We sell handling robots from a catalogue to plants that wash, spray and coat parts. They keep asking for a big one that arrives complete: a six-axis arm on its own pedestal, in a protective jacket, with a clamp gripper for flat trays. Plan on 2,000 a year. It'll live in spray and sticky dust, and the jacket has to come off for service without taking the arm apart.

It must carry 165 kg at the flange, tool included, with the centre of gravity up to 300 mm in front of the flange and 200 mm off its axis. Reach is 2,655 mm from the upright axis to the wrist centre. It should turn a full circle, and also reach 1.5 m behind itself over the top without turning. I want at least 90 degrees a second on the three main axes and 130 on the wrist, and it should come back to a point within 0.3 mm. The trays are 1,030 mm wide, up to 150 mm deep and 100 kg, with both side edges free underneath. A tray mustn't fall if air or power fails.

The arm's mounting face stands 730 mm above the floor, like the stands next to it. Customers already have eight M24 anchors, at ±372/±215 and ±215/±372 mm from the centre; keep the foot inside a 950 mm square and the whole thing under 1,800 kg. A forklift with 150 x 60 mm tines, 1,000 mm between centres, must be able to lift the arm off its pedestal. The tool face is ISO 9409-1-125-6-M10. The cell gives us 480 V servo amplifiers, 6 bar air, two 75 mm hoses of clean air for the jacket and a 50 mm conduit for the tool. Leave somewhere on the pedestal's front to bolt 40 kg of cell equipment.

---

**What the load asks of each axis**

The load weighs 165 x 9.81 = 1,619 N. Its centre lies up to √(515² + 200²) = 552 mm from the wrist centre, because the tool face stands 215 mm out. That gives 890 N m on J4 and J5, and 1,619 x 0.2 = 320 N m on J6. J3 sees 1,619 x 1.85 m = 3,000 N m from the load alone, and J2 sees 4,690 N m at full stretch.

**Links that give the reach, forwards and over the back**

J2 stands 312 mm in front of J1, the lower arm is 1,075 mm long, and the forearm runs 1,280 mm along an axis 225 mm above J3. With the lower arm 76 degrees forward, the reach is 312 + 1,043 + 1,300 = 2,655 mm.

A parallel rod could keep the J3 drive at the shoulder and take its weight off the arm. But a four-bar crank locks short of half a turn, and reaching over the back needs more. I put the J3 motor and reducer at the elbow, where the hinge runs from -79 to +180 degrees. With the lower arm 60 degrees back, the wrist then reaches 1,900 mm behind J1.

**Taking the weight off J2**

The arm's own weight adds about 4,700 N m at full stretch, so J2 would need some 9,400 N m. Its motor gives 30 N m x 201 x 0.85 = 5,130 N m rated. A counterweight 620 mm behind J2 would need about 880 kg to supply the balancer's moment, which breaks the mass limit.

Three nested springs in a swinging can do it instead. At full stretch they are compressed by 428 mm at 56 N/mm, and pull 24 kN on a 223 mm lever: 5,350 N m. The worst place is near 36 degrees from upright, where the lever is shorter. I estimate 4,900 N m there, with 25 kg of hoses and gear on the elbow. That is a thin margin.

**The other main drives**

J1 gets a hollow reducer, so that the cables can rise through its middle. The motor stands beside it and drives through a 24:108 gear pair: 30 x 35.6 x 4.5 x 0.85 = 4,090 N m rated and 10,210 peak. Load and arm at full reach have an inertia of roughly 2,700 kg m², so the peak brings J1 to 110 degrees a second in about half a second.

J3 has a ratio of 185 and gives 4,720 N m. The load takes 3,000 and the forearm and wrist about 1,000. Each axis turns on its reducer's own angular-contact pair; J5 has a ball bearing on its far side as well. Every motor has a brake.

A fixed J1 stop would cost part of the circle. A 40 mm bar hangs from the turret and meets a dog on the base. It swings 20 degrees aside before it locks, so it stops the arm just past half a turn either way.

**A wrist driven from the elbow**

Three 15 kg motors at the wrist would add about 550 N m to J3. I put them behind the forearm, where they drive three shafts, one inside another. The price is a train of spur and bevel gears.

The J4 reducer sits at the forearm's tip, so the tube stays still and can carry the hose posts. J4 gives 12 x 70 x 2 x 0.75 = 1,260 N m and J5 1,280, against 890. J6 gives 800 against 320. The J5 reducer lies on the right of the tilting housing. Gears under the left cover take J6's drive round to the flange.

**Castings, gears and plates at 2,000 a year**

Turret, lower arm, elbow casing, balancer can, wrist body and tilting housing are sand-cast ductile iron; the base is cast iron. Cores give the closed box sections, and only seats are milled. Welded boxes would need many plates and a stress relief before machining.

The forearm is cast A356, to spare J2 and J3. Its tube is 142 mm outside and 118 inside; 2,850 N m at the tube's rear end gives 19 MPa. Twelve M10 screws on hard washers hold it.

Gears are 16MnCr5, cut and case-hardened. Their flanks are not ground afterwards, which leaves some lash and noise. The three long drive shafts are 42CrMo4.

The pedestal is welded S235: four 160 x 8 mm posts between an 820 mm foot and a top plate milled after welding. J2's peak torque and the balancer's moment together put (12,810 + 5,350) / 0.707 = 25.7 kN on a post when the arm points over a corner, about 5 MPa. Two pads on the front posts have four M10 threads each for cell equipment. Four tubes, 184 x 84 mm inside, are bolted to the arm's base for the tines. The whole 1,590 kg on two of them would bend their tongues with 122 MPa, about half the yield.

**Holding a tray without trusting friction**

Each jaw has a 5 mm side plate with a ledge bent in along its lower edge. The rubber pads stand 1,038 mm apart when the jaws hang upright, so a 1,030 mm tray is gripped 4 mm further in on each side, within the cylinders' remaining stroke. There is 183 mm between ledge and frame.

A 63 mm cylinder closes each jaw with 1,680 N on an 85 mm lever, which is 143 N m. Half a 100 kg tray on the ledge tries to open it with 490 N x 34 mm = 17 N m. J1's peak, about 10 m/s² sideways, adds 1,000 N x 0.2 m = 200 N m from a shallow tray: too much, until the missing rod lock bears it. The valves are double-solenoid and stay put without power; check valves keep the air in.

**Cables, hoses and jacket**

Two connectors at the rear of the base feed the harness. It rises in a 78 mm liner, where J1 twists it by up to 500 degrees a metre. Thick jacketed cable won't bear that, so single flexible cores lie loose in a braid. The hoses pass through a bar on the elbow and guides on the forearm.

The jacket is coated cloth in sixteen panels, closed along ridges with hook-and-loop tape. Folded pleats give spare cloth at J2, J3 and the wrist. Hose guides and posts come off before the panels they pass through.

**Order of assembly**

Pedestal, base, centre pipe and J1 reducer come first, then turret, lower arm and elbow. The forearm goes on with its shafts. The wrist is built and sealed on the bench and plugs onto the splines. Next the wiring is threaded and its panels are closed. The balancer comes after that; its springs are closed in a press before its can goes over them. Jacket, hoses and gripper follow. Grease nipples and outlets serve each gear room.

**Check against the brief**

- 165 kg with the stated centre of gravity: met by calculation for the drives except J2. Its 4% in hand rests on estimated weights, and springs 10% soft would use it up, so measure it and raise its ratio, for which its speed has room. The load ratings of the reducers' bearings are to be confirmed with their supplier.
- Reach 2,655 mm: met. Full circle: met by the arm, at 180 degrees either way; the inner cables' life in twist and the slack of the free-hanging hoses are to be tested. Behind: 1,900 mm, met by the arm; the jacket's folding there is to be tested.
- Speed: 110 degrees a second on J1 to J3, 150 on J4 and J5, 220 on J6: the gearing gives it, with motors below 3,700 of their 4,000 rpm. But lifting at 90 degrees a second takes 4,900 x 1.57 / 0.85 = 9 kW from J2's 4.5 kW motor; its short-time curve must show that.
- 0.3 mm: to be tested. Lash in J1's gear pair alone is worth about 0.1 mm at the tool face.
- Trays: width and depth met. The gripper weighs about 50 kg, which leaves 115 kg. With a shallow 100 kg tray the common centre lies about 350 mm in front of the flange, but 150 kg there puts about 830 N m on J5, less than the 890 above.
- A tray held if air or power fails: missed. The trapped air holds it only for a time, which is to be tested, and a burst hose between valves and cylinder would let a jaw open. Before release each cylinder must get a rod lock that a spring closes, and whose opening air is let out as soon as the tray is gripped. The model doesn't have it: with a jaw open, only 7 mm of rod is free between the cylinder and its clevis nut. Still to be worked out are a longer cylinder with its lug nearer the middle, the hoses' way from the valves to its moved ports, and a further valve with its signal and hoses for the locks.
- Mounting height 730 mm, M24 pattern, 820 mm foot, tool face and tines: met.
- Mass: 1,590 kg estimated, met; to be weighed.
- Amplifiers, 6 bar air and tool conduit: met. Equipment pads: met, with 392 N on eight M10 threads.
- Clean air for the jacket: missed. The two 75 mm hoses end at 50 mm holes in the cloth, and the model has nothing that fastens them there. Still to be worked out is a cuff that grips the hose, lies close on folded cloth and bears the hose's pull while the wrist bends.
- Jacket off for service: met; its life in spray is to be tested. The gripper's valves lie outside it, and their sealing is to be confirmed. Ask the buyer whether the spray can burn: no part is specified for that.
- 2,000 a year: the processes suit it. The springs' fatigue life is still to be worked out and depends on good shot-peening, and the first balancer cans need an X-ray under a lower lug, where shrinkage is likely.
- A full-speed crash bends the J1 stop bar, which is then replaced. Whether it first absorbs the arm's ½ x 2,700 x 1.92² = 5 kJ must be worked out before release.

design.py (build123d, millimetres) builds the pieces and their assembly, and ends with product, the parts list, where each made piece names the folder of its shop programs. Its other words: bodies: what moves as one, the first standing still; joins: how the copies of a body hold; joints: a tree, each at 0 in the pose drawn; stops: copies that meet at the end of a range; loops: pins that close a linkage; couples: gears, screws, belts and cables; followers: pushed along until they touch; springs: their two ends; cables: drawn only; order: each copy with the way it comes from, and how far; show: about six seconds of the product at work; stands: false if it is held, hung or bolted down; mounted: what a wall, door or bench holds; pushed: stays until it is moved on; slings: cloth or cord fast to two bodies; yearly: how many are made in a year; spec: the ratings, loads, sizes and flows of such a product; drives: what moves each axis; tools: tool points with their payload; harnesses: wires and cables with their ends, holds and runs, cut to length. Part 1 of 6:

FILE: design.py
"""Six-axis handling robot, 165 kg payload and 2655 mm reach, in its jacket, on a pedestal, with a clamp gripper."""

import functools
import math
from bisect import bisect
from collections import defaultdict, namedtuple
from contextlib import contextmanager
from itertools import accumulate, count, pairwise

from build123d import *


# ---------------------------------------------------------------- axes
PEDESTAL_H = 730
SHOULDER_X, SHOULDER_Z = 312, 670  # J2 from J1 and from the mounting face
ARM_L = 1075  # J2 to J3
ELBOW_OFFSET = 225  # J3 to the forearm's axis
FOREARM_L = 1280  # J3 to the wrist centre
FLANGE_L = 215  # wrist centre to the tool face
LEAN, DIP, BEND = 34, 30, 60
RANGES = {"J1": (-180, 180), "J2": (-60, 76), "J3": (-79, 180), "J4": (-360, 360), "J5": (-125, 125), "J6": (-360, 360)}
POSE = {"J1": 0, "J2": LEAN, "J3": LEAN - DIP, "J4": 0, "J5": -BEND, "J6": 0}
SPEEDS = {"J1": 110, "J2": 110, "J3": 110, "J4": 150, "J5": 150, "J6": 220}

# ---------------------------------------------------------------- shop practice
DRAFT = 1.5
STOCK = 3  # on cast faces that are machined
EDGE = 0.5  # lead-in on turned edges
EDGE_BREAK = 0.3  # on the cut edges of plates, by chamfer mill or tumbling; not drawn
LEAD_IN, LEAD_IN_L = 0.8, 1.4  # at 30 degrees, into the seat of a bearing, seal or spigot
SLIP, WIDE_SLIP = 0.05, 0.2  # off a spigot, and off one over 160
PRESS, LIGHT_PRESS = 0.02, 0.012  # on a shaft under a gear or bearing, and on one of 30 or less
CUTTER_R = 10  # corners of milled flats
BLADE = 5  # the grooving tool that faces the back of a flange
DRILL_POINT = 0.3  # of the diameter
PITCH = {3: 0.5, 4: 0.7, 5: 0.8, 6: 1, 8: 1.25, 10: 1.5, 12: 1.75, 16: 2, 20: 2.5, 33: 2}
CORE = {3: 2.5, 4: 3.3, 5: 4.2, 6: 5, 8: 6.8, 10: 8.5, 12: 10.2, 16: 14, 20: 17.5, 33: 31}
CLEAR = {3: 3.4, 4: 4.5, 5: 5.5, 6: 6.6, 8: 9, 10: 11, 12: 13.5, 16: 17.5, 20: 24}
SPOT = {4: 8, 5: 10, 6: 11, 8: 14, 10: 18, 12: 20, 16: 26, 20: 36}
HEAD = {3: (5.5, 2.5), 4: (7, 3), 5: (8.5, 4), 6: (10, 5), 8: (13, 6), 10: (16, 8), 12: (18, 10), 16: (24, 14), 20: (30, 17)}  # ISO 4762: head, socket
SUNK_HEAD = 13.44  # ISO 10642 M6
TOOLING = 8  # holes by which a casting is screwed to the machine table
PRESSURE_ANGLE, BACKLASH = 20, 0.08
SPLINE_THINNING, SPLINE_ROOM = 0.06, 0.04  # a sliding fit: off the shaft's teeth, and on the hub's gaps
DOWELS = {8: 16, 10: 20, 16: 40}  # ISO 2338: length
DIAMOND_PLAY, DIAMOND_LAND, DIAMOND_FLANK = 0.04, 0.18, 30  # off a diamond pin's head, its lands as a share of d, and its flanks' angle: it floats 0.1 each way
MASTER_D, MARK_D = 8, 4  # a pin through two links sets J1, J2 or J3 to zero; J4, J5 and J6 have a dot on each link

Round = namedtuple("Round", "outside inside grooves recesses", defaults=((), (), ()))  # steps (diameter or (from, to), z0, z1); recesses are grooves in the bore
Hole = namedtuple("Hole", "place d depth tap thread flat ream above", defaults=(0, 0, False, False, 0))
Seat = namedtuple("Seat", "place d above inner mouth", defaults=(0, 0))  # a milled round face, the bore over it, and the height of its lead-in
BackSeat = namedtuple("BackSeat", "place d above")  # a round face that is reached through its bore
Flat = namedtuple("Flat", "place wide long above")  # a milled oblong face
Spur = namedtuple("Spur", "module teeth z0 z1 backlash", defaults=(BACKLASH,))
Splines = namedtuple("Splines", "module teeth")  # involute
Bevel = namedtuple("Bevel", "module teeth face")  # mitre gear with stub teeth
Key = namedtuple("Key", "wide high long sunk")  # DIN 6885 A
Keyseat = namedtuple("Keyseat", "key shaft z")
Bolts = namedtuple("Bolts", "m circle angles")
Reducer = namedtuple("Reducer", "flange thick pilot back nose nose_z carrier out_z bore case_bolts out_bolts dowel ring out_ring ratio kg")
Motor = namedtuple("Motor", "square long cap spigot shaft key bolts ring")
Post = namedtuple("Post", "long stud nut")


def sin(angle):
    return math.sin(math.radians(angle))


def cos(angle):
    return math.cos(math.radians(angle))


def spaced(count, first=0):
    return tuple(first + 360 * k / count for k in range(count))


def frame(x_dir, z_dir):
    return lambda x=0, y=0, z=0: Plane((x, y, z), x_dir, z_dir).location


# Places on a face; their z points out of it.
up, down = frame((1, 0, 0), (0, 0, 1)), frame((1, 0, 0), (0, 0, -1))
left, right = frame((1, 0, 0), (0, 1, 0)), frame((1, 0, 0), (0, -1, 0))
fore, aft = frame((0, 1, 0), (1, 0, 0)), frame((0, 1, 0), (-1, 0, 0))
FLIP = Rot(180, 0, 0)


def lift(z):
    return Pos(0, 0, z)


def spin(angle):
    return Rot(0, 0, angle)


def on_circle(face, bolts):
    return [face * Pos(bolts.circle / 2 * cos(a), bolts.circle / 2 * sin(a)) for a in bolts.angles]


def on_spots(face, spots):
    return [face * Pos(u, v) for u, v in spots]


def corners(u, v):
    return [(u, v), (-u, v), (-u, -v), (u, -v)]


def lifted(places, z):
    return [p * lift(z) for p in places]


def tapped(places, m, thread, above=0):
    return [Hole(p, CORE[m], thread + 2 * PITCH[m], m, thread, above=above) for p in places]


def drilled(places, d, depth, above=0):
    return [Hole(p, d, depth, above=above) for p in places]


def reamed(places, d, depth):
    return [Hole(p, d, depth, ream=True) for p in places]


def spotted(places, d, above):
    return [Hole(p, d, 0, flat=True, above=above) for p in places]


def bolted(places, m, depth, above):
    """Spot face or counterbore, and the clearance hole under it."""
    return spotted(places, SPOT[m], above) + drilled(places, CLEAR[m], depth, above)


def dowelled(face, dowels):
    return reamed(on_circle(face, dowels), dowels.m, DOWELS[dowels.m] / 2 + 1)


def zero_marks(*places):
    return drilled(places, MARK_D, 0.5, 1)


def tip_d(gear):
    return round(gear.module * (gear.teeth + 2), 1)


def hub_d(spline):
    """The bore that is broached."""
    return round(spline.module * (spline.teeth - 1.5), 1)


def splined(spline, z0, z1):
    return Spur(*spline, z0, z1, SPLINE_THINNING)


def run_out(teeth, z):
    """The neck between a spline and the shoulder at z, which clears the hob."""
    return (round(teeth.module * (teeth.teeth - 2.5) - 0.1, 1), *sorted((z, teeth.z0 if z < teeth.z0 else teeth.z1)))


# ---------------------------------------------------------------- frames of the links
BASE = lift(PEDESTAL_H)
TURRET = BASE
ARM = TURRET * Pos(SHOULDER_X, 0, SHOULDER_Z) * Rot(0, LEAN, 0)
ELBOW = ARM * lift(ARM_L) * Rot(0, DIP - LEAN, 0)
WRIST = ELBOW * Pos(FOREARM_L, 0, ELBOW_OFFSET)
TILT = WRIST * Rot(0, BEND, 0)
TOOL = TILT * Pos(FLANGE_L, 0, 0) * Rot(0, -90, 0)
SHAFT_LINE = fore(0, 0, ELBOW_OFFSET)  # in the elbow: z runs along the forearm

# ---------------------------------------------------------------- bought drives
KEY_5, KEY_6 = Key(5, 5, 22, 3), Key(6, 6, 18, 3.5)
J4_SPLINE, J5_SPLINE, J6_SPLINE = Splines(1, 52), Splines(0.8, 41), Splines(0.8, 19)
KEY_ROOM = 0.3  # over a key in its hub
LARGE_MOTOR = Motor(174, 215, 50, 114.3, 32, Key(10, 8, 32, 5), Bolts(12, 200, spaced(4, 45)), (125, 3))
WRIST_MOTOR = Motor(130, 170, 42, 110, 24, Key(8, 7, 32, 4), Bolts(8, 145, spaced(4, 45)), (115, 3))
MOTOR_FLANGE, MOTOR_SPIGOT, MOTOR_COLLAR, MOTOR_SHAFT, MOTOR_BRAKE = 15, 5, 8, 55, 55
END_WASHER, END_WASHER_T = 40, 4  # holds a pinion on its motor
SOCKET_H = 14  # of the sockets on a motor's side
PILOT_L = 10  # of a reducer's case
J1_SCREWS = tuple(a for a in spaced(36) if 30 <= a <= 210 and a != 180 or 280 <= a <= 320)  # none under the neck, cheek or motor
J5_SCREWS = tuple(side * (90 + 13 * k) for side in (1, -1) for k in range(-2, 3)) + (0,)  # above, below and opposite the wrist's neck
REDUCERS = {  # z = 0 is the back of the case's flange, and z points to the carrier's face
    "J1": Reducer(530, 22, 0, 0, 450, 112, 350, 122, 132, Bolts(12, 496, tuple(-a for a in J1_SCREWS)), Bolts(16, 285, spaced(12, 15)), 10, None, (320, 4), 35.6, 91),
    "J2": Reducer(380, 30, 300, 50, 310, 48, 280, 70, 50, Bolts(12, 345, spaced(20, 9)), Bolts(12, 245, spaced(24, 7.5)), 10, (310, 4), (125, 3), 201, 56),
    "J3": Reducer(310, 25, 240, 50, 245, 46, 220, 62, 50, Bolts(12, 280, spaced(16, 11.25)), Bolts(12, 190, spaced(20, 9)), 10, (248, 4), (125, 3), 185, 37),
    "J4": Reducer(205, 14, 168, 16, 168, 43, 150, 50, 64, Bolts(8, 186, spaced(12, 15)), Bolts(8, 132, spaced(12, 15)), 8, (170, 2), (112, 2), 70, 11),
    "J5": Reducer(205, 14, 168, 16, 168, 43, 150, 50, 64, Bolts(8, 186, spaced(12, 15)), Bolts(8, 132, J5_SCREWS), 8, (170, 2), (112, 2), 93, 11),
    "J6": Reducer(186, 12, 130, 7, 150, 40, 124, 45, 70, Bolts(8, 168, spaced(12, 15)[1:-1]), Bolts(8, 102, spaced(12, 15)), 8, (138, 3), (75, 2), 81, 7),
}
J1, J2, J3, J4, J5, J6 = REDUCERS.values()
CASE_DOWELS = {r: Bolts(r.dowel, r.case_bolts.circle, (180,)) for r in REDUCERS.values()}  # they clock each link on its reducer
OUT_DOWELS = {r: Bolts(r.dowel, r.out_bolts.circle, (180,)) for r in REDUCERS.values()} | {J5: Bolts(10, J5.out_bolts.circle, (180,))}
MOTOR_BACK = 80  # from the J2 or J3 reducer's seat to its motor's face
INPUT_END = 20  # where the input gear of J2 or J3 ends
BEARINGS = {
    "6002": (15, 32, 9), "6703": (17, 23, 4), "6803": (17, 26, 5), "6004": (20, 42, 12), "32004": (20, 42, 15), "NKI20": (20, 32, 16),
    "6007": (35, 62, 14), "6009": (45, 75, 16), "6910": (50, 72, 12), "6911": (55, 80, 13), "6822": (110, 140, 16),
}
ROLLER_BEARINGS = ("32004", "NKI20")
FLOATING = ("6002", "6803", "6822")  # their outer rings slide in H7; the others sit in N7, the small ones in K7
HOUSINGS = {size: outside - (0 if size in FLOATING else 0.025 if outside > 50 else 0.008) for size, (_, outside, _) in BEARINGS.items()}
CIRCLIPS = {  # DIN 471 and 472: groove, ring, slot
    15: (14.3, 1, 1.1), 16: (15.2, 1, 1.1), 17: (16.2, 1, 1.1), 20: (19, 1.2, 1.3), 34: (32.3, 1.5, 1.6), 35: (33, 1.5, 1.6),
    32: (33.7, 1.2, 1.3), 62: (65, 2, 2.15), 80: (83.5, 2.5, 2.65),
}
SHIMS = {15: (15, 21, 1), 20: (20, 28, 1), 60: (60, 75, 2)}  # DIN 988
PIPE_SEAL = (100, 120, 12)
GEARBOX_SEALS = {"J4": (65, 80, 8), "J5": (45, 62, 7), "J6": (18, 26, 4)}  # where the three shafts leave the elbow's gear room
BULKHEAD_SEAL, J4_INPUT_SEAL = (65, 85, 10), (50, J4.bore, 6)  # behind and before the J4 reducer
WRIST_SEALS = {"J5": (35, 62, 7), "J6": (17, 26, 6), "pivot": (50, 72, 7)}  # round the wrist's bevel gears
PIPE_RING, FOREARM_RING = (95, 3), (165, 3)
RING_DEPTH, RING_SLOT = 0.8, 4  # of an O-ring's groove: as a share of the cord, and its width on a spigot


def clip_groove(size, z, way=1):
    """The groove of a circlip that bears on a face at z."""
    d, _, slot = CIRCLIPS[size]
    return (d, *sorted((z, z + way * slot)))


def spigot_groove(bore_d, ring, z):
    return (bore_d - 2 * RING_DEPTH * ring[1], z - RING_SLOT / 2, z + RING_SLOT / 2)


# ---------------------------------------------------------------- cable clamps
SLEEVE_W, SLEEVE_H, CLAMP_L, SLEEVE_BORE, SLEEVE_SQUEEZE = 44, 40, 40, 24, 1.5
CLAMP_T, CLAMP_W, CLAMP_HOLES = 2, 92, [(-37, 0), (37, 0)]
BRACKET_T, BRACKET_W, BRACKET_FOOT, BRACKET_L, BRACKET_TIP, BRACKET_HOLES = 3, 40, 55, 125, 35, [(22, 0), (42, 0)]


def clamp_holes(places):
    return tapped([p for place in places for p in on_spots(place, CLAMP_HOLES)], 6, 10, above=1)


# ---------------------------------------------------------------- pedestal
PLATE_T, TOP_PLATE_T = 25, 23  # the top is milled flat after welding
FLOOR_PLATE, TOP_PLATE, PLATE_CORNER, TOP_OPENING = 820, 700, 60, 300
POST, POST_WALL, POST_AT = 160, 8, 250
RAIL, RAIL_WALL, RAIL_Z = 120, 5, 470
GUSSET, GUSSET_T, GUSSET_AT = [(0, 0), (60, 0), (60, 20), (12, 240), (0, 240)], 10, 290
ANCHOR_D, ANCHORS = 26, corners(372, 215) + corners(215, 372)
LEVELLING_SCREWS = on_spots(up(z=PLATE_T), corners(372, 150))
LEVELLING_SCREW_L = 50  # its tip stands on the floor, and a lock nut keeps its setting
POST_PAD, POST_PAD_T, POST_PAD_Z, POST_PAD_HOLES = (220, 220), 20, 450, corners(95, 85)  # on the two front posts, tapped M10 for the cell's equipment

# ---------------------------------------------------------------- base
FOOT, FOOT_T, FOOT_CORNER = 680, 25, 60
BASE_FLATS, BASE_WALL, BASE_SHOULDER = 580, 20, 200
BASE_NECK, BASE_TOP, BASE_SEAT, BASE_CEILING = 470, 246, 240, 205
BASE_REAR, BASE_BOX, BASE_WINDOW = -370, 284, (226, 120)
PANEL_FACE = aft(BASE_REAR, 0, 112)
BASE_BOLTS = on_spots(up(z=FOOT_T - 2), corners(300, 165) + corners(300, 235))
BASE_DOWELS = Bolts(16, 630, (90, 270))
BASE_RIB, BASE_RIB_X, BASE_RIB_Z = (72, BASE_BOX - 30), -302, 164  # under the stop dog
EARTH_SEATS = [down(-282, y, BASE_RIB_Z - 3) for y in (-45, 45, -85)]  # bare metal: for the two connectors and the panel
J1_AT = down(z=BASE_SEAT + J1.out_z)
PIPE_BOLTS, PIPE_RING_Z = Bolts(6, 128, spaced(4, 45)), -5
PIPE = Round([(100 - SLIP, -10, 0), (150, 0, 8), (100, 8, 200)], [(86, -10, 200)], [spigot_groove(100, PIPE_RING, PIPE_RING_Z)])
PIPE_LINER = Round([(86.08, -20, 200), (100, 200, 210)], [((84, 78), -20, -10), (78, -10, 192), ((78, 84), 192, 203), ((84, 96), 203, 210)])  # the cables glide on it
PANEL, PANEL_T, PANEL_HOLES = (266, 156), 6, corners(123, 69)
CONNECTOR, CONNECTOR_CUT, CONNECTOR_HOLES = (113, 43), (86, 35), corners(51.5, 16)  # heavy-duty bulkhead housing, size 16 B
INSERT, MODULES = (85, 34), {"A": (-22, 7, 5, 4), "B": (7, 9, 2, 3), "C": (30, 3.4, 4, 9)}  # place in the frame, pitch, columns and rows of contacts
CONNECTORS_AT = [(-58, 32), (58, 32)]
EARTH_AT, EARTH_RING_T = (-100, -2), 1
BATTERY_BOX, BATTERY_AT, BATTERY_HOLES, BATTERY_WALL = (162, 74, 39), (0, -34), [(-86, 0), (86, 0)], 3
CELL_D, CELL_L, CELL_PITCH, CAP_HOLES = 34.2, 61.5, 36, [(-76, 0), (76, 0)]  # IEC R20, at its largest
BOARD, BOARD_T, BOARD_AT, BOARD_HOLES, STANDOFF_L = (70, 40), 1.6, (-56, -34), corners(30, 15), 8
BATTERY_LEAD, BATTERY_LEAD_D, AIR_INLET_AT = (50, -44), 12, (100, -8)
BASE_BRACKET = PANEL_FACE * Pos(0, 8) * spin(-90) * FLIP
POCKET, POCKET_WALL, POCKET_L = (200, 100), 8, 120  # fork pockets
POCKET_X, POCKET_Y = 290, 500  # a tine runs fore and aft through the two of each side, outside the foot and the skirt
TONGUE_T, TONGUE = 20, [(-55, -90), (55, -90), (55, 200), (-12, 240), (-12, 280), (-85, 280), (-150, 215), (-150, 160), (-55, 60)]
TONGUE_HOLES = [(-15, 185), (-85, 185)]
POCKETS = [Pos(end * POCKET_X, side * POCKET_Y, FOOT_T + TONGUE_T / 2) * Plane((0, 0, 0), (end, 0, 0), (0, 0, -end * side)).location for end in (1, -1) for side in (1, -1)]
TONGUE_BOLTS = [up(p.position.X, p.position.Y, FOOT_T) for pocket in POCKETS for p in on_spots(pocket, TONGUE_HOLES)]

# ---------------------------------------------------------------- turret
RING_D, RING_Z, RING_SEAT, RING_TOP = 570, 340, BASE_SEAT + J1.out_z, 392
DOME_D, DOME_TOP, GEAR_ROOM_D, GEAR_ROOM_TOP, BOSS_D, PAD_TOP = 464, 425, 410, 400, 164, 438
CENTRE_TEETH, J1_PINION_TEETH = Spur(2.5, 108, 0, 24), Spur(2.5, 24, 42, 69)
J1_MOTOR_TOWARD, J1_MOTOR_FACE, J1_MOTOR_BOSS = -115, 186, 28  # the motor bears on a faced ring and four faced bosses
J1_MOTOR_AT = spin(J1_MOTOR_TOWARD) * Pos(CENTRE_TEETH.module * (CENTRE_TEETH.teeth + J1_PINION_TEETH.teeth) / 2, 0, PAD_TOP)
CENTRE_GEAR_Z, SUN_D, SUN_BOLTS = 370, 172, Bolts(6, 156, spaced(8, 22.5))
CENTRE_BEARING_Z, PIPE_SEAL_Z = 402, 420
DRUM_D, DRUM_RIGHT, DRUM_LEFT, DRUM_RIM, J2_SEAT = 470, -120, 60, 22, 25
J2_AT = left(SHOULDER_X, J2_SEAT, SHOULDER_Z)
J2_MOTOR_AT = right(SHOULDER_X, J2_SEAT - MOTOR_BACK, SHOULDER_Z)
STOP_HOLES = Bolts(10, 428, tuple(range(-45, 76, 15)))  # for the movable J2 stop
NECK_REAR, NECK_Y, NECK_HALF, NECK_WEB = 84, -30, 82, 24
NECK = [(NECK_REAR, 380), (272, 380), (478, 520), (SHOULDER_X, SHOULDER_Z), (NECK_REAR, 650)]
NECK_POCKET = [(106, 428), (228, 428), (240, 402), (268, 402), (385, 482), (106, 600)]
BUFFER_D, BUFFER_H, OVERRUN = {"J2": 45, "J3": 40}, 14, 2  # a buffer is met so many degrees past each end of the range
STOP_LUG_AT, STOP_LUG = 40, (44, 58, 271)  # on the lower arm: degrees from it; thick, high, radius


def buffer_seat(angle, side, offset, radius):
    """Beside a lug that stands at this angle about y; z points to the lug, and x outward."""
    return Rot(0, angle, 0) * Plane((side * offset, 0, radius), (0, 0, 1), (-side, 0, 0)).location


J2_BUFFERS = [Pos(SHOULDER_X, 18, SHOULDER_Z) * buffer_seat(STOP_LUG_AT + end + side * OVERRUN, side, 18 + BUFFER_H, STOP_LUG[2] - 2) for end, side in zip(RANGES["J2"], (-1, 1))]
BUFFER_WEB, BUFFER_WEB_T = [(548, 474), (480, 530), (340, 480), (340, 425)], 24  # braces the front buffer's seat
TRUNNION_BACK, BALANCER_Y, CHEEK_T, CHEEK_GAP = 620, 175, 25, 156
TRUNNION_X = SHOULDER_X - TRUNNION_BACK
CHEEK_BACK = [(-305, 760), (-400, 680), (-240, 500), (-240, 395)]
CHEEKS = {1: [(30, 395), (30, 505), *CHEEK_BACK], -1: [(-105, 395), (-105, 590), *CHEEK_BACK]}
CHEEK_BOSS = CHEEK_GAP + CHEEK_T + 4
TRUNNIONS = [left(TRUNNION_X, BALANCER_Y + CHEEK_BOSS, SHOULDER_Z), right(TRUNNION_X, BALANCER_Y - CHEEK_BOSS, SHOULDER_Z)]
DECK, DECK_Z, DECK_TOP = [(-250, -14), (0, -14), (60, 215), (156, 270), (156, 380), (-250, 380)], 388, 418
TURRET_CLAMPS = [up(25, 125, 450), up(125, 325, 450) * spin(-90)]
EQUIPMENT_PAD = left(-120, DECK[-1][1], 520)
CHEEK_HOLES = [left(x, BALANCER_Y + CHEEK_GAP + CHEEK_T, z) for x in (-35, -205) for z in (445, 485)]  # tapped M8, for conduit saddles
TURRET_BRACKET = aft(NECK_REAR - 4, 12, 585) * spin(90)
PIN_BOLTS, PIN_CAP, PIN_CAP_T = Bolts(6, 64, spaced(6, 30)), 80, 8
SPRING_PIN = Bolts(10, J1.case_bolts.circle, (220,))  # clocks the turret on its reducer
SPRING_PIN_L = 50
J1_MASTER, J2_MASTER_R, J3_MASTER_R = Bolts(MASTER_D, RING_D - 20, (293,)), 202, 183

# ---------------------------------------------------------------- J1 stop: the stopper meets the base's dog, and swings aside until just past half a turn
STOP_R, STOP_SEAT, STOPPER_D, STOPPER_SWING, STOP_PIVOT = 324, 398, 40, 20, 24
STOP_BOSS, STOP_BOSS_HALF = [(STOP_R + u, STOP_SEAT - STOCK + 25 + v) for u, v in corners(34, 25)], 85
STOP_PLATE, STOP_PLATE_HOLES, STOP_PIN = (65, 160, 70), corners(18, 60), (16, 60)
STOP_PLATE_AT, DOG_AT = down(STOP_R, 0, STOP_SEAT), up(-318, 0, BASE_SHOULDER - 2 * STOCK)
STOPPER = Round([(STOPPER_D, -17, 146)])
DOG_T, DOG_W, DOG_H, DOG_FOOT, DOG_FOOT_H, DOG_WEB, DOG_HOLES = 36, 50, 60, 280, 28, 11, [(0, y) for y in (-120, -90, 90, 120)]

# ---------------------------------------------------------------- balancer
CRANK = 225  # J2 to the rod's pin
CAN_D, CAN_BORE, CAN_REAR, CAN_FLOOR, CAN_DOME, CAN_FRONT, CAN_BOSS = 280, 260, -234, -216, 6, 270, 153
CAN_LUGS, CAN_LUG_R, CAN_LUG_L, CAN_LUG_BLEND = 134, 70, 35, 65  # the mouth swells to a square with round corners, which take the lid's screws
TRUNNION_BUSH, EYE_BUSH, GUIDE_BUSH, WIPER = (35, 44, 18), (40, 50, 50), (50, 60, 40), (50, 60, 7)
ROD_D, ROD_THREAD, EYE_D, EYE_W, EYE_NECK, ROD_SHOULDER, SPRING_FACE = 50, 33, 90, 50, 80, 548, 593
EYE_SHANK, EAR_GAP, EAR_T, EAR_D = 56, 27, 28, 104
LID_T, LID_BOLTS = 20, Bolts(10, 288, tuple(a + side * 8 for a in spaced(4, 45) for side in (-1, 1)))
GUIDE_D, GUIDE_L, GUIDE_FLANGE, GUIDE_FLANGE_T, GUIDE_NOSE, GUIDE_BOLTS = 70, 190, 100, 8, 21, Bolts(6, 87, spaced(8, 22.5))
GUIDE_BUSHES_Z = (-GUIDE_L, GUIDE_NOSE - WIPER[2] - GUIDE_BUSH[2])  # far apart, as the seat and springs hang on the rod's end
ROD_NUT, JACK_THREAD, ROD_FLATS = (ROD_THREAD, 50, 33), 16, 46
EYE_THREAD_L, ROD_PILOT, EYE_LOCK = 32, (28, 10), (8, 10)  # the eye is tightened on its shoulder, and a set screw bites the plain pilot at whatever angle that is
ROD_GUIDE = Round(
    [(GUIDE_D - SLIP, -GUIDE_L, 0), (GUIDE_FLANGE, 0, GUIDE_FLANGE_T), (GUIDE_D + 4, GUIDE_FLANGE_T, GUIDE_NOSE)],
    [(GUIDE_BUSH[1], -GUIDE_L, GUIDE_BUSH[2] - GUIDE_L), (ROD_D + 5, GUIDE_BUSH[2] - GUIDE_L, GUIDE_BUSHES_Z[1]), (GUIDE_BUSH[1], GUIDE_BUSHES_Z[1], GUIDE_NOSE)],
)
ROD = Round(  # f7 over its hard chrome
    [
        (ROD_THREAD, -ROD_SHOULDER - 56, -ROD_SHOULDER), (ROD_D - 0.08, -ROD_SHOULDER, -EYE_NECK), (ROD_THREAD, -EYE_NECK, EYE_THREAD_L - EYE_NECK),
        (ROD_PILOT[0], EYE_THREAD_L - EYE_NECK, EYE_THREAD_L + ROD_PILOT[1] - EYE_NECK),
    ],
    (), [(30, -ROD_SHOULDER - 5, -ROD_SHOULDER), (30, -EYE_NECK, -EYE_NECK + 5)],
)
SPRINGS = {"Outer": (22, 252, 7.5), "Middle": (18, 200, 9.5), "Inner": (14, 156, 12.5)}  # wire, outside, active coils: 56 N/mm together
SPRING_FREE, SPRING_STEP = 685, 4  # they pull 12.1 kN with the arm upright and 23.9 kN at full stretch; steps in lid and seat centre each spring
SPRING_BORES = [outside - 2 * wire for wire, outside, _ in SPRINGS.values()]
SPRING_SEAT = Round(
    [(250, -12, 0), *((d - 2, z0, z1) for d, (z0, z1) in zip(SPRING_BORES, pairwise((0, SPRING_STEP, 2 * SPRING_STEP, SPRING_FACE - ROD_SHOULDER))))],
    [(76, -12, 25), (34, 25, SPRING_FACE - ROD_SHOULDER)],
)
ROD_PIN_AT = (SHOULDER_X - CRANK * cos(LEAN) - TRUNNION_X, CRANK * sin(LEAN))
BALANCER_L = math.hypot(*ROD_PIN_AT)
SPRING_L = CAN_FRONT - BALANCER_L + SPRING_FACE
CAN = TURRET * Pos(TRUNNION_X, BALANCER_Y, SHOULDER_Z) * Rot(0, math.degrees(math.atan2(*ROD_PIN_AT)), 0)
TRUNNION_PIN = Round([(TRUNNION_BUSH[0] - SLIP, CAN_BOSS - CHEEK_BOSS - 17, CAN_BOSS - CHEEK_BOSS + 0.2), (45 - SLIP, CAN_BOSS - CHEEK_BOSS + 0.2, 0), (PIN_CAP, 0, PIN_CAP_T)])
ROD_PIN = Round([(EYE_BUSH[0] - SLIP, -2 * (EAR_GAP + EAR_T) + 2, 0), (PIN_CAP, 0, PIN_CAP_T)])

# ---------------------------------------------------------------- lower arm
ARM_PARTING, ARM_WALL, LOWER_HUB, UPPER_HUB = 185, 14, 195, 150
HUB_SIDES = {LOWER_HUB: (75, 222), UPPER_HUB: (150, 245)}
ARM_ROWS = [  # along it, rear, front, inner side, outer side
    (30, -188, 189, 77, 220),
    (90, -171, 188, 77, 222),
    (150, -146, 184, 75, 232),
    (250, -120, 168, 72, 244),
    (350, -108, 150, 46, 252),
    (520, -102, 128, 88, 254),
    (700, -102, 116, 140, 254),
    (860, -118, 122, 146, 254),
    (980, -138, 138, 151, 247),
    (ARM_L - 25, -144, 144, 152, 243),
]
HUB_WEB = 26
J2_OUT, J3_SEAT = J2_SEAT + J2.out_z, 100
J3_OUT = J3_SEAT + J3.out_z
HUBS = [(left(0, J2_OUT, 0), J2, 290), (left(0, J3_OUT, ARM_L), J3, 228)]  # the face on the reducer, and the recess behind it
ROD_PIN_FACE = left(-CRANK, BALANCER_Y + EAR_GAP + EAR_T, 0)
J3_LUG, J3_LUG_R = (90, 46), 193  # on the inner side, under the elbow
ARM_CLAMPS = [left(0, 260, 400) * spin(180), left(0, 260, 860) * spin(180)]
ARM_COVER_AT, ARM_COVER, ARM_COVER_T, ARM_COVER_HOLES = left(0, 298, 600), (150, 230), 2, corners(60, 98)
ARM_WINDOWS, ARM_WINDOW = (300, 540, 660, 780), 56  # the core's prints
ARM_TOOLING_X, TOOLING_BOSS, TOOLING_BOSS_AT = (-16, 16), (52, 18), right(0, 57, 291)  # a flat on the slope, where the drill starts the lowest two clamping holes
ARM_BOSS, ARM_BOSSES = 34, [left(x, 262, z) for x, z in ((-76, 400), (106, 400), (-86, 900), (92, 900))] + on_circle(left(y=228), Bolts(12, 340, (0, 90)))  # tapped M12, for equipment
HUB_BOSS, HUB_RIB = (70, 28), (100, 16, 20)

# ---------------------------------------------------------------- elbow casing and wrist drive
ELBOW_DRUM = 330
J3_AT, J3_MOTOR_AT = left(0, J3_SEAT, 0), right(0, J3_SEAT - MOTOR_BACK, 0)
GEARBOX, GEARBOX_WALL, GEARBOX_REAR, GEAR_ROOM_REAR, GEAR_ROOM_FRONT, GEARBOX_FRONT = 272, 14, 140, 165, 244, 260
ELBOW_LUGS = on_circle(left(y=70), Bolts(TOOLING, 2 * J3_MASTER_R, (90, 175)))  # to clamp the casting; the first takes the mastering pin
J3_BUFFERS = [Pos(0, 121) * buffer_seat(180 + end + side * OVERRUN, side, J3_LUG[0] / 2 - 1 + BUFFER_H, J3_LUG_R) for end, side in zip(RANGES["J3"], (-1, 1))]
J3_BLOCK, J3_BLOCKS_L = (46, 56), (74, 84)  # behind the buffers, as far as the gearbox
UNDER_BOX_Z, UNDER_BOX_RIGHT = -70, -110
ELBOW_WEB = [(20, -160), (200, -66), (200, 190), (GEARBOX_REAR, 190), (20, 160)]
WRIST_MODULE, WRIST_CENTRES, WHEEL_W = 2, 96, 16
WHEEL_TEETH = {"J4": 64, "J5": 58, "J6": 52}  # stepped, so that each pinion passes the wheels behind its own
PINION_TEETH = {j: 2 * WRIST_CENTRES // WRIST_MODULE - teeth for j, teeth in WHEEL_TEETH.items()}
WRIST_GEARS = {j: teeth / PINION_TEETH[j] for j, teeth in WHEEL_TEETH.items()}
WHEEL_Z = {"J4": 212, "J5": 192, "J6": 169}
MOTOR_TOWARD = {"J4": 45, "J5": 135, "J6": 225}
SOCKETS_TOWARD = {"J4": 90, "J5": 180, "J6": 180}
WRIST_MOTORS_AT = {j: SHAFT_LINE * Pos(WRIST_CENTRES * cos(a), WRIST_CENTRES * sin(a), GEARBOX_REAR) for j, a in MOTOR_TOWARD.items()}
PINION_END = WHEEL_Z["J4"] + WHEEL_W + 1 - GEARBOX_REAR
ELBOW_CLAMPS = [left(200, 141, 235) * spin(180), up(200, 0, 366) * spin(180), right(200, -141, 265) * spin(180)]
TOOL_PANEL_AT, TOOL_PANEL, TOOL_PANEL_HOLES, TOOL_WINDOW = fore(GEARBOX_FRONT, -5, 15), (180, 124), corners(78, 52), (130, 80)
TOOL_SOCKET_AT, AIR_OUTLET_AT, BULKHEAD_D = (-30, 18), (10, -15), 16
BLANKING, BLANKING_T, BLANKING_HOLES, BLANKINGS_AT, SPARE_CUT = (26, 50), 2, [(0, -19), (0, 19)], [(-58, 8), (58, 8)], (14, 24)  # over the openings for further sockets
BULKHEAD_L, PANEL_NUT = 18, (BULKHEAD_D, 20, 4)

# ---------------------------------------------------------------- forearm
TUBE_D, TUBE_BORE, FOREARM_FLANGE, FOREARM_FLANGE_T, FOREARM_SPIGOT, FLARE_D = 142, 118, 240, 20, 170, 210
J4_SEAT = FOREARM_L - 250
J4_AT = SHAFT_LINE * lift(J4_SEAT)
FOREARM_BOLTS, FOREARM_WASHER = Bolts(10, 212, spaced(12)), (10.5, 20, 2)  # ISO 7089, 300 HV: tightened to 35 kN, they press the aluminium with 160 MPa
FOREARM_DOWELS = Bolts(10, FOREARM_BOLTS.circle, spaced(2, 15))  # a round and a diamond pin keep the zero of J4
BAND_D, BAND_W, POST_SEAT = 160, 50, 77
HOSE_POSTS = [(345, 150), (640, 90)]  # along the forearm, and round it
POST_FEET = [spin(a) * fore(POST_SEAT, 0, x) for x, a in HOSE_POSTS]
BULKHEAD_Z, BULKHEAD_T, BULKHEAD_FACE, SHAFT_WAY = J4_SEAT - 35, 20, 100, 70  # it closes the J4 reducer's grease room

# ---------------------------------------------------------------- wrist shafts: each is located in the elbow, and its front end slides in a spline
J4_BEARING_Z, J5_BEARING_Z, J6_BEARING_Z, STEADY_Z = 262.5, 222, 150, 588  # the steady lifts the J6 shaft's whirling speed to three times its top speed
J5_TUBE_BORE = GEARBOX_SEALS["J6"][1]
STEADY_RING = (BEARINGS["6703"][1] - 0.5, J5_TUBE_BORE + 0.4, BEARINGS["6703"][2])  # rubber, which seats the steady in the drawn tube
J4_SHOULDER, J5_SHOULDER, J6_SHIM_Z = (z + BEARINGS[size][2] for z, size in ((J4_BEARING_Z, "6911"), (J5_BEARING_Z, "6007"), (J6_BEARING_Z, "6002")))
J6_WHEEL_HUB, J6_HUB_D = J6_SHIM_Z + SHIMS[15][2], 28
END_CAP = (BEARINGS["6002"][1], 7)  # shuts the seat of the J6 shaft's bearing, each of whose rings lies between a shoulder and a circlip
J4_NECK, J4_NOSE = J4_SEAT - 62, splined(J4_SPLINE, J4_SEAT - 44, J4_SEAT - 24)
J4_SHAFT = Round([(55 + PRESS, J5_SHOULDER + 2, J4_SHOULDER), (60, J4_SHOULDER, J4_NECK), (tip_d(J4_SPLINE), J4_NECK, J4_NOSE.z1)], [(44, J5_SHOULDER + 2, J4_NOSE.z1)], [run_out(J4_NOSE, J4_NECK)])
J5_TAIL, J5_NECK, J5_SOCKET, SPLINE_MOUTH, CHIP_ROOM = splined(J5_SPLINE, 187, 205), 215, (J4_SEAT + 22, J4_SEAT + 44), 4, 6
J5_SHAFT = Round(
    [(tip_d(J5_SPLINE), J5_TAIL.z0, J5_NECK), (35 + PRESS, J5_NECK, J5_SHOULDER), (40, J5_SHOULDER, J5_SOCKET[1] + SPLINE_MOUTH)],
    [(J5_TUBE_BORE, J5_TAIL.z0, J5_SOCKET[0] - CHIP_ROOM), (hub_d(J5_SPLINE), J5_SOCKET[0] - CHIP_ROOM, J5_SOCKET[1]), ((hub_d(J5_SPLINE), 36), J5_SOCKET[1], J5_SOCKET[1] + SPLINE_MOUTH)],
    [clip_groove(34, WHEEL_Z["J5"], -1), run_out(J5_TAIL, J5_NECK)], [(35, J5_SOCKET[0] - BLADE, J5_SOCKET[0])],
)
J6_NECK, J6_NOSE = J4_SEAT - 38, splined(J6_SPLINE, J4_SEAT - 27, J4_SEAT - 5)
J6_SHAFT = Round(  # the steady slides over the h6 front half to its k6 seat
    [
        (15 + LIGHT_PRESS, J6_BEARING_Z - 3, J6_WHEEL_HUB), (17 + LIGHT_PRESS, J6_WHEEL_HUB, WHEEL_Z["J6"] + WHEEL_W), (18, WHEEL_Z["J6"] + WHEEL_W, STEADY_Z),
        (17 + LIGHT_PRESS, STEADY_Z, STEADY_Z + 7), (17, STEADY_Z + 7, J6_NECK), (tip_d(J6_SPLINE), J6_NECK, J6_NOSE.z1),
    ],
    (), [clip_groove(15, J6_BEARING_Z, -1), run_out(J6_NOSE, J6_NECK)],
)
COUPLING_L, COUPLING_PIN, COUPLING_PIN_Z = 44, (4, 22), 12
COUPLING = Round([(COUPLING_PIN[1], 0, COUPLING_L)], [(hub_d(J6_SPLINE), 0, COUPLING_L - SPLINE_MOUTH), ((hub_d(J6_SPLINE), 19), COUPLING_L - SPLINE_MOUTH, COUPLING_L)])

# ---------------------------------------------------------------- wrist
WRIST_FACE = J4_SEAT + J4.out_z - FOREARM_L
WRIST_FLANGE, WRIST_FLANGE_T, WRIST_LIP, WRIST_NECK, WRIST_BORE = 176, 17, 4, 104, 76
CROSS_D, CROSS_CORE, CROSS_LEFT, DISC_D = 108, 66, 56, 162
WHEEL_ROOM, WHEEL_ROOM_END = 71, -14  # round the J5 bevel wheel; cut in the set-up of its bearing's seat
J5_SEAT = -136
J5_AT, J5_OUT = left(0, J5_SEAT, 0), J5_SEAT + J5.out_z
J5_BEVEL, J6_BEVEL, BEVEL_HUB_D, BEVEL_DISH = Bevel(3, 22, 10), Bevel(3, 15, 9), 26, (16, 20)
BEVEL_ADDENDUM, BEVEL_DEDENDUM, BEVEL_BACKLASH = 0.8, 1, 0.12
# Along a bevel gear, sizes are counted from its apex.
J5_CARTRIDGE_Z, J5_CARTRIDGE_END, J5_CARTRIDGE_BOLTS = 189, 194, Bolts(5, 94, spaced(4, 45))
J5_HUB, J5_CLIP_Z, J5_STEM_NECK, J5_STEM = 48, 182, 197, splined(J5_SPLINE, 207, 226)
J6_HUB, J6_CLIP_Z, J6_STEM_NECK, J6_STEM = 30, 218, 227, splined(J6_SPLINE, 237, 253)
J5_REAR_RACE, J6_REAR_RACE, J6_RACE_END = J5_CLIP_Z - BEARINGS["6007"][2], J6_CLIP_Z - BEARINGS["6803"][2], J6_HUB + BEARINGS["6004"][2]
WHEEL_HUB, WHEEL_SHOULDER, WHEEL_PILOT, WHEEL_NECK, WHEEL_STEM = 68, 90, 36, 96, splined(J5_SPLINE, 108, 121)
FLANGE_HUB, FLANGE_PILOT, FLANGE_NECK, FLANGE_STEM = 34, 20, 42, splined(J6_SPLINE, 56, 70)
J5_CARTRIDGE = Round(
    [(72, J5_HUB, 162), (80 - SLIP, 162, J5_CARTRIDGE_Z), (107, J5_CARTRIDGE_Z, J5_CARTRIDGE_END)],
    [(HOUSINGS["6007"], J5_HUB, J5_HUB + BEARINGS["6007"][2]), (56, J5_HUB + BEARINGS["6007"][2], J5_REAR_RACE), (HOUSINGS["6007"], J5_REAR_RACE, J5_CARTRIDGE_END)],
)
PIVOT_RACE = 36
TILT_DRUM, TILT_DRUM_Y = 218, (J5_SEAT + J5.thick, -94)
J6_SEAT, TILT_PLATE, TILT_PLATE_T = 155, 190, 22
J6_AT = fore(J6_SEAT)
CASE_Y, CASE_FLOOR, CASE_W, CASE_REAR, CASE_ROOM, CASE_CORNER = (58, 104), 72, 104, -48, 76, 30
TRANSFER_TEETH = Spur(2, 27, 82, 98)
IDLER_X = TRANSFER_TEETH.module * TRANSFER_TEETH.teeth
LAY_X = 2 * IDLER_X
BEVEL_BOX, CARTRIDGE_D, CARTRIDGE_BOLTS = 66, 50, Bolts(4, 62, spaced(4, 45))
CROSS_HUB, CARTRIDGE_END, TAPER_W = 31, 77, BEARINGS["32004"][2]  # two taper roller bearings, back to back; the shim under the gear is chosen to preload them
J6_CARTRIDGE = Round(
    [(CARTRIDGE_D - 0.03, CROSS_HUB, CASE_FLOOR), (72, CASE_FLOOR, CARTRIDGE_END)],
    [(HOUSINGS["32004"], CROSS_HUB, CROSS_HUB + TAPER_W), (36, CROSS_HUB + TAPER_W, CARTRIDGE_END - TAPER_W), (HOUSINGS["32004"], CARTRIDGE_END - TAPER_W, CARTRIDGE_END)],
)
THRUST_WASHER, IDLER_PLAY = (20.2, 36, 1.5), 0.1
IDLER_COLLAR, IDLER_CLIP_Z = TRANSFER_TEETH.z0 - IDLER_PLAY - THRUST_WASHER[2], TRANSFER_TEETH.z1 + IDLER_PLAY + THRUST_WASHER[2]
IDLER_PIN = Round([(20.03, CASE_Y[0] + 1, CASE_FLOOR), (34, CASE_FLOOR, IDLER_COLLAR), (20 + LIGHT_PRESS, IDLER_COLLAR, CASE_Y[1] - 1)], (), [clip_groove(20, IDLER_CLIP_Z)])
GEAR_COVER_T, GEAR_COVER_HOLES = 8, [(x, side * z) for x, z in ((-31, 35), (IDLER_X, 45), (140, 38)) for side in (1, -1)]
J5_COVER = Round([((TILT_DRUM - 12, TILT_DRUM), -30, -24), (TILT_DRUM, -24, J5.thick - 0.5)], [(J5.pilot, -20, 0), (J5.flange + 1, 0, J5.thick - 0.5)])
TOOL_PILOT, TOOL_BOLTS, TOOL_DOWEL, TOOL_FLANGE_T = 80, Bolts(10, 125, spaced(6, 30)), 10, 15  # ISO 9409-1-125-6-M10
TOOL_FLANGE = Round([(J6.bore - SLIP, -TOOL_FLANGE_T - 4, -TOOL_FLANGE_T), (160, -TOOL_FLANGE_T, 0)], [(TOOL_PILOT, -8, 0)])

# ---------------------------------------------------------------- gripper; z = 0 is the tool face
ADAPTER = Round([(250, -20, 0), (TOOL_PILOT - SLIP, 0, 6)], [(40, -20, 6)])
UPRIGHT, UPRIGHT_X, UPRIGHT_HOLES = (20, 130, 156), 88, (-45, 0, 45)
GRIP_DECK, GRIP_DECK_T, GRIP_DECK_Z = (540, 440), 12, -188
BAR, BEAM_L, BEAM_X = (30, 60), 980, 255
SIDE_RAIL_L, SIDE_RAIL_Y = 2 * BEAM_X - BAR[0], (BEAM_L - BAR[0]) / 2
BAR_Z, BEAM_HOLES, BAR_HOLES = GRIP_DECK_Z - BAR[1] / 2, (-180, 0, 180), (-21, 21)
JAW_Y, JAW_SHAFT_D, JAW_SHAFT_L = 535, 25, 510
JAW_BUSH = (25, 30, 30)
BLOCK_X = 212
FINGER_T, FINGERS_X, FINGER_HEAD, FINGER_L, FINGER_FACE = 25, (-240, -80, 80, 240), 28, 200, -8
SIDE_PLATE, SIDE_PLATE_T, SIDE_PLATE_TOP, FINGER_HOLES = (740, 170), 5, -48, (-90, -170)
LEDGE, LEDGE_R = 40, 7  # bent in along the lower edge, to carry the load
SIDE_WINDOW, SIDE_WINDOW_X, SIDE_WINDOW_Z = (42, 100), 318, -135  # beside each end post
JAW_PAD, JAW_PAD_T, JAW_PAD_Z = (560, 140), 3, -130
END_POST, END_POST_X = (25, 190), 355
LEVER_L, LEVER_T, LEVER_R = 85, 20, 16
CYLINDER_L, CYLINDER_OUT, CYLINDER_STROKE = 352, 45, 50  # ISO 15552, pin to pin as drawn
ROD_CLEVIS, REAR_CLEVIS, CLEVIS_PLAY, CLEVIS_BUSH = (32, 16), (70, 40), 0.2, (16, 18, 15)  # width and gap: ISO 8140, and ISO 15552 MP2
LEVER_TIP_T, LUG_T = ROD_CLEVIS[1] - CLEVIS_PLAY, REAR_CLEVIS[1] - CLEVIS_PLAY
LUG_H, LUG_W, LUG_HOLES = BAR_Z + LEVER_L - GRIP_DECK_Z - GRIP_DECK_T, 56, (-17, 17)
CLEVIS_PIN, LUG_PIN = (Round([(CLEVIS_BUSH[0] - 0.04, -wide - 4, -7), (CLEVIS_BUSH[0] + PRESS, -7, 0), (22, 0, 4)], (), [clip_groove(16, -wide - CLEVIS_PLAY, -1)]) for wide, _ in (ROD_CLEVIS, REAR_CLEVIS))
VALVES, VALVES_AT, VALVE_HOLES = (110, 150, 115), (190, -70), corners(35, 55)
INLET_AT, INLET_D, INLET_H = (-225, -130), 64, 100

# ---------------------------------------------------------------- conduit supports
THICK_CONDUIT, THIN_CONDUIT, GUIDE_T, GUIDE_WALL, GUIDE_FOOT = 75, 50, 25, 10, 38
HOSE_POST_D, RELIEF, TOMMY_D = 30, 4, 8
FOREARM_POST, ELBOW_POST = Post(148, 12, (18, 6)), Post(338, 16, (24, 8))  # their nuts: ISO 4035
ELBOW_POST_AT = right(-112, J3_SEAT - MOTOR_BACK, 80)
BAR_CONDUITS = [(-55, THICK_CONDUIT), (55, THIN_CONDUIT), (165, THICK_CONDUIT)]
BAR_W, BAR_T = 100, 32
TIE_D, TIE_TURNS, TIE_CONDUITS = 8, 3, [((38, 0), THICK_CONDUIT), ((0, -50), THIN_CONDUIT), ((-38, 0), THICK_CONDUIT)]
TIES = {"turret": Plane((65, -680, 1600), (-1, 3, 0), (3, 1, -1)).location, "lower arm": Plane((495, -510, 1755), (-1, 2, 0), (2, 1, 3)).location}


def post_shape(post):
    """The lower stud is screwed home; on the upper one the guide is turned to its conduit, and locked by a nut."""
    m, long = post.stud, post.long
    neck = m - 1.5 * PITCH[m]
    return Round([(m, -1.5 * m, 0), (HOSE_POST_D, 0, long), (m, long, guide_seat(post) + 2 * m)], (), [(neck, -RELIEF, 0), (neck, long, long + RELIEF)])


def guide_seat(post):
    return post.long + RELIEF + post.nut[1]


CLOTH, CLOTH_STEP, STRAP_W, TAIL_W = 1.5, 62, 6, 70
STRAP_LAP, TAPE_T, SLIT = 70, 2.5, 1  # the ends of a strap lap on hook-and-loop tape; collar and pleats are slit at the ridge, and close with it
FOLD_W = 70  # to each side of a crease

WELT, WELT_DRAFT = 5, 0.11  # the seam allowance that stands out along the ridge, and the least slope of the cloth beside it
# A row: front or under side (x, z), rear or top (x, z), right side, ridge and left side (y), and how full its four quarters are
# (front left, rear left, rear right, front right). Each section is sewn to the last row of the one before.
SQUARE, OVAL = (9, 9, 9, 9), (2.2, 2.2, 2.2, 2.2)
SKIRT_TOP = 945
GARMENTS = {  # facets round it, and its sections
    "skirt": (48, {
        "Base skirt": [
            (358, 778, -470, 778, -360, 0, 360, SQUARE),
            (350, 830, -560, 830, -350, 0, 350, (5, 3, 3, 5)),
            (335, 900, -625, 900, -335, 0, 335, (3, 2.4, 2.4, 3)),
            (325, SKIRT_TOP, -635, SKIRT_TOP, -325, 0, 325, (2.6, 2.2, 2.2, 2.6)),
        ],
    }),
    "suit": (52, {
        "Turret band": [
            (354, 955, -500, 955, -354, 30, 356, (2.6, 3, 1.9, 2.6)),
            (395, 1015, -530, 1015, -348, 50, 380, (3, 4, 1.8, 2.6)),
            (515, 1095, -550, 1095, -335, 70, 415, (5, 6, 1.7, 2.3)),
            (595, 1165, -565, 1165, -340, 90, 420, (6, 6, 1.7, 2.4)),
            (622, 1260, -574, 1260, -362, 112, 420, (6, 6, 1.65, 2.6)),
        ],
        "Shoulder hood": [
            (620, 1390, -580, 1390, -385, 140, 420, (6, 6, 1.6, 2.9)),
            (665, 1495, -565, 1495, -345, 175, 405, (6, 5, 1.4, 2.8)),
            (715, 1565, -345, 1565, -275, 175, 395, (5, 4, 1.3, 2.5)),
            (770, 1635, -110, 1635, -235, 170, 380, (5, 3, 1.4, 2.4)),
            (865, 1760, 130, 1760, -200, 120, 355, (5, 3, 1.8, 2.4)),
        ],
        "Arm sleeve": [
            (934, 1870, 262, 1870, -177, 113, 346, (5, 3, 1.8, 2.4)),
        ],
        "Elbow hood": [
            (985, 1950, 380, 1950, -160, 110, 340, (5, 3, 1.8, 2.4)),
            (1040, 2030, 540, 2030, -145, 110, 335, (5, 3, 1.9, 2.6)),
            (1115, 2070, 535, 2120, -215, 88, 350, (3.4, 3, 2.2, 4)),
            (1200, 2110, 490, 2300, -300, 62, 370, (2.6, 2.6, 2, 3.6)),
            (1250, 2140, 665, 2485, -300, 46, 360, (2.4, 2.4, 2, 3.2)),
            (1280, 2155, 895, 2605, -270, 37, 320, (2.4, 2.4, 2.2, 3)),
            (1305, 2160, 1095, 2675, -240, 30, 270, (2.4, 3.4, 3.4, 2.6)),
            (1340, 2158, 1305, 2605, -205, 20, 235, (2.2, 3.4, 2.8, 2.4)),
            (1440, 2138, 1450, 2485, -140, 0, 160, OVAL),
            (1490, 2120, 1500, 2395, -115, 0, 120, OVAL),
            (1520, 2104, 1520, 2316, -104, 0, 104, OVAL),
        ],
        "Forearm sleeve": [
            (1600, 2055, 1600, 2264, -100, 0, 100, OVAL),
            (1680, 2008, 1680, 2210, -94, 0, 94, OVAL),
            (1730, 1984, 1730, 2172, -88, 0, 88, OVAL),
        ],
    }),
    "glove": (32, {
        "Wrist sleeve": [
            (1695, 1985, 1695, 2214, -108, 0, 108, OVAL),
            (1705, 1940, 1760, 2178, -130, 0, 130, OVAL),
            (1785, 1862, 1835, 2164, -152, 0, 152, OVAL),
            (1890, 1824, 1890, 2145, -150, 0, 150, OVAL),
            (1905, 1815, 2010, 2055, -147, 0, 140, OVAL),
        ],
        "Wrist bag": [
            (1916, 1805, 2050, 2012, -152, -4, 130, (2.2, 2.2, 2.6, 2.2)),
            (1925, 1790, 2130, 1982, -190, -9, 140, (2.2, 3, 7, 2.4)),
            (1925, 1760, 2220, 1945, -195, -17, 145, (2.2, 3, 7, 2.4)),
            (1925, 1730, 2272, 1860, -195, -20, 150, (2.4, 3, 6, 2.6)),
            (1930, 1700, 2292, 1785, -195, -15, 150, (2.6, 3, 4, 2.6)),
            (1940, 1665, 2268, 1725, -180, -6, 150, (2.6, 3, 3.4, 2.6)),
            (1950, 1615, 2292, 1615, -175, 0, 165, OVAL),
        ],
    }),
}
HALVES = ("left", "right")  # each section is two panels, which meet along its ridge
JACKET = {f"{section} {half}": (garment, section, k) for garment, (_, sections) in GARMENTS.items() for section in sections for k, half in enumerate(HALVES)}
# Spare cloth for J2, J3 and the wrist lies folded in a seam: flat rings, sewn in turn at their inner and outer edges
Pleats = namedtuple("Pleats", "before after count wide")  # the sections that they lie between
PLEAT_T, PLEATS = 0.5, {
    "Shoulder pleat": Pleats("Shoulder hood", "Arm sleeve", 12, 40),
    "Elbow pleat": Pleats("Arm sleeve", "Elbow hood", 16, 30),
    "Wrist pleat": Pleats("Wrist sleeve", "Wrist bag", 16, 28),
}
FOLDS = {  # from, to, height
    "suit": [
        ((270, -360, 1350), (-60, -330, 1020), 26), ((270, -360, 1350), (320, -120, 960), 34), ((270, -360, 1350), (240, -320, 1510), 20),
        ((270, -260, 1590), (480, -260, 1500), 16), ((480, -260, 1500), (390, -190, 1060), 20), ((390, -190, 1060), (600, 270, 1140), 16),
        ((260, -200, 1640), (700, -140, 1700), 14), ((300, -200, 1670), (860, -130, 1980), 22), ((810, -140, 1890), (1070, 140, 2050), 26),
        ((560, -190, 1390), (970, 100, 1930), 22), ((620, 180, 1210), (840, 210, 1730), 12), ((560, -190, 1390), (530, -180, 1200), 12),
        ((500, -240, 1510), (850, -80, 1830), 14), ((1110, -270, 2320), (1210, -230, 2220), 16), ((1210, -230, 2220), (1120, -160, 2090), 18),
        ((1120, -160, 2090), (850, -140, 2010), 16), ((1130, -250, 2490), (1240, -230, 2330), 26), ((1320, -150, 2210), (1430, -150, 2350), 18),
        ((1170, -120, 2100), (1320, -200, 2390), 14), ((890, -270, 2140), (1070, -290, 2230), 12), ((1420, -150, 2390), (1510, -110, 2280), 14),
        ((1450, -100, 2180), (1520, -100, 2250), 8), ((1610, -90, 2120), (1680, -80, 2160), 6), ((-70, -370, 1370), (-150, -320, 1040), 12),
        ((-30, -330, 1020), (250, -240, 980), 14), ((-300, 420, 1480), (-480, 400, 1020), 24), ((-250, 420, 1480), (100, 400, 1000), 26),
        ((-100, 400, 1560), (800, 340, 1960), 22), ((250, 420, 1300), (880, 330, 1900), 20), ((200, 420, 1150), (560, 330, 1200), 14),
        ((620, 350, 2120), (1120, 360, 2200), 20), ((880, 370, 2350), (1100, 250, 2620), 20), ((1150, 330, 2300), (1430, 150, 2350), 16),
    ],
    "glove": [
        ((1740, -110, 1940), (2040, -150, 1980), 14), ((1960, -150, 1860), (2100, -190, 1930), 12), ((2010, -170, 1710), (2230, -180, 1880), 24),
        ((1990, -120, 1620), (2190, -180, 1740), 16), ((2170, -190, 1810), (2280, -50, 1770), 22), ((1770, -140, 2030), (1880, -120, 2100), 10),
        ((2210, -180, 1740), (2260, -110, 1620), 12), ((1980, -170, 1780), (2150, -190, 1890), 10), ((1760, 140, 1980), (1990, 130, 2000), 14),
        ((1960, 130, 1720), (2200, 140, 1850), 16),
    ],
    "skirt": [
        ((-150, -330, 940), (180, -270, 940), 12), ((180, -270, 940), (340, -100, 850), 16), ((-20, -350, 840), (120, -290, 940), 14),
        ((350, -60, 800), (330, 190, 860), 14), ((-300, 340, 930), (-80, 360, 790), 16), ((60, 340, 930), (280, 350, 790), 14),
    ],
}
ARM_STRAP_AT, ARM_STRAP_X, WRIST_STRAP_X = 470, -60, -50
PIPINGS = {  # the cord, the sections on whose right side it is sewn, and its way (x, z): round the bulges for the J2 and J3 motors, down the skirt, and round the flaps
    "Shoulder piping": (8, ["Turret band", "Shoulder hood"], [(230, 1590), (375, 1570), (470, 1510), (510, 1395), (500, 1290), (470, 1200), (450, 1140), (410, 1070)]),
    "Elbow piping": (8, ["Elbow hood"], [(1095, 2320), (1190, 2270), (1210, 2195), (1150, 2120), (1045, 2080), (955, 2050), (875, 2020), (830, 2050), (800, 2100)]),
    "Front skirt piping": (5, ["Base skirt"], [(100, 935), (90, 900), (80, 860)]),
    "Rear skirt piping": (5, ["Base skirt"], [(-255, 875), (-265, 840), (-275, 805)]),
    "Flap binding": (5, ["Forearm sleeve"], [(1600, 2255), (1590, 2225), (1605, 2210), (1645, 2185), (1662, 2184), (1675, 2202)]),
    "Elbow binding": (5, ["Elbow hood"], [(1405, 2390), (1440, 2355), (1480, 2325)]),
    "Wrist binding": (5, ["Wrist sleeve"], [(1705, 2165), (1730, 2145), (1770, 2120), (1800, 2130)]),
}
POST_HOLE, AIR_HOLE = 36, 50
VENTS = {  # diameter and place
    "Elbow hood right": (24, Plane((1150, -20, 2084), z_dir=(0.45, -0.1, -0.9)).location),
    "Wrist sleeve right": (12, Plane((1797, -82, 1876), z_dir=(-0.3, -0.4, -0.85)).location),
    "Wrist bag right": (24, Plane((1983, -144, 1668), z_dir=(-0.6, -0.8, -0.2)).location),
}
AIR_ENTRIES = {"Elbow hood right": Plane((1075, -232, 2478), z_dir=(-0.3, -0.9, -0.3)).location, "Wrist bag left": Plane((2178, 55, 1950), z_dir=(0.55, 0.25, 0.8)).location}


# ================================================================ features
def outline(shape):
    """The half section (r, z) of a round piece, its outer corners broken: the outside upward, and the inside upward."""
    def side(steps):
        return [((d[k] if isinstance(d, tuple) else d) / 2, z) for d, *ends in steps for k, z in enumerate(ends)]

    def broken(points, way):
        points = [p for p, q in zip(points, [*points[1:], None]) if p != q]
        out = []
        for a, b, c in zip(points, points[1:], points[2:]):
            u, v = math.dist(a, b), math.dist(b, c)
            turn = way * ((b[0] - a[0]) * (c[1] - b[1]) - (b[1] - a[1]) * (c[0] - b[0])) / (u * v)
            if b[0] and turn > 0.99 and min(u, v) > 2.2 * EDGE and (a[0] == b[0] or b[0] == c[0]):
                out += [(b[0] + (p[0] - b[0]) * EDGE / w, b[1] + (p[1] - b[1]) * EDGE / w) for p, w in ((a, u), (c, v))]
            else:
                out.append(b)
        return out

    outer, inner = side(shape.outside), side(shape.inside)
    low, high = outer[0][1], outer[-1][1]
    inner = inner or [(0, low), (0, high)]
    inner = [(0, low), (0, inner[0][1])] * (inner[0][1] > low) + inner + [(0, inner[-1][1]), (0, high)] * (inner[-1][1] < high)
    return broken([inner[0], *outer, inner[-1]], 1), broken([outer[0], *inner, outer[-1]], -1)


def polygon(points, radius=0):
    with BuildSketch() as sketch:
        anticlockwise = sum(a[0] * b[1] - b[0] * a[1] for a, b in zip(points, [*points[1:], points[0]])) > 0
        Polygon(*points[:: 1 if anticlockwise else -1], align=None)
        if radius:
            fillet(sketch.vertices(), radius)
    return sketch.sketch.face()


def oblong(wide, long, radius=0, at=(0, 0)):
    return polygon([(at[0] + u, at[1] + v) for u, v in corners(wide / 2, long / 2)], radius)
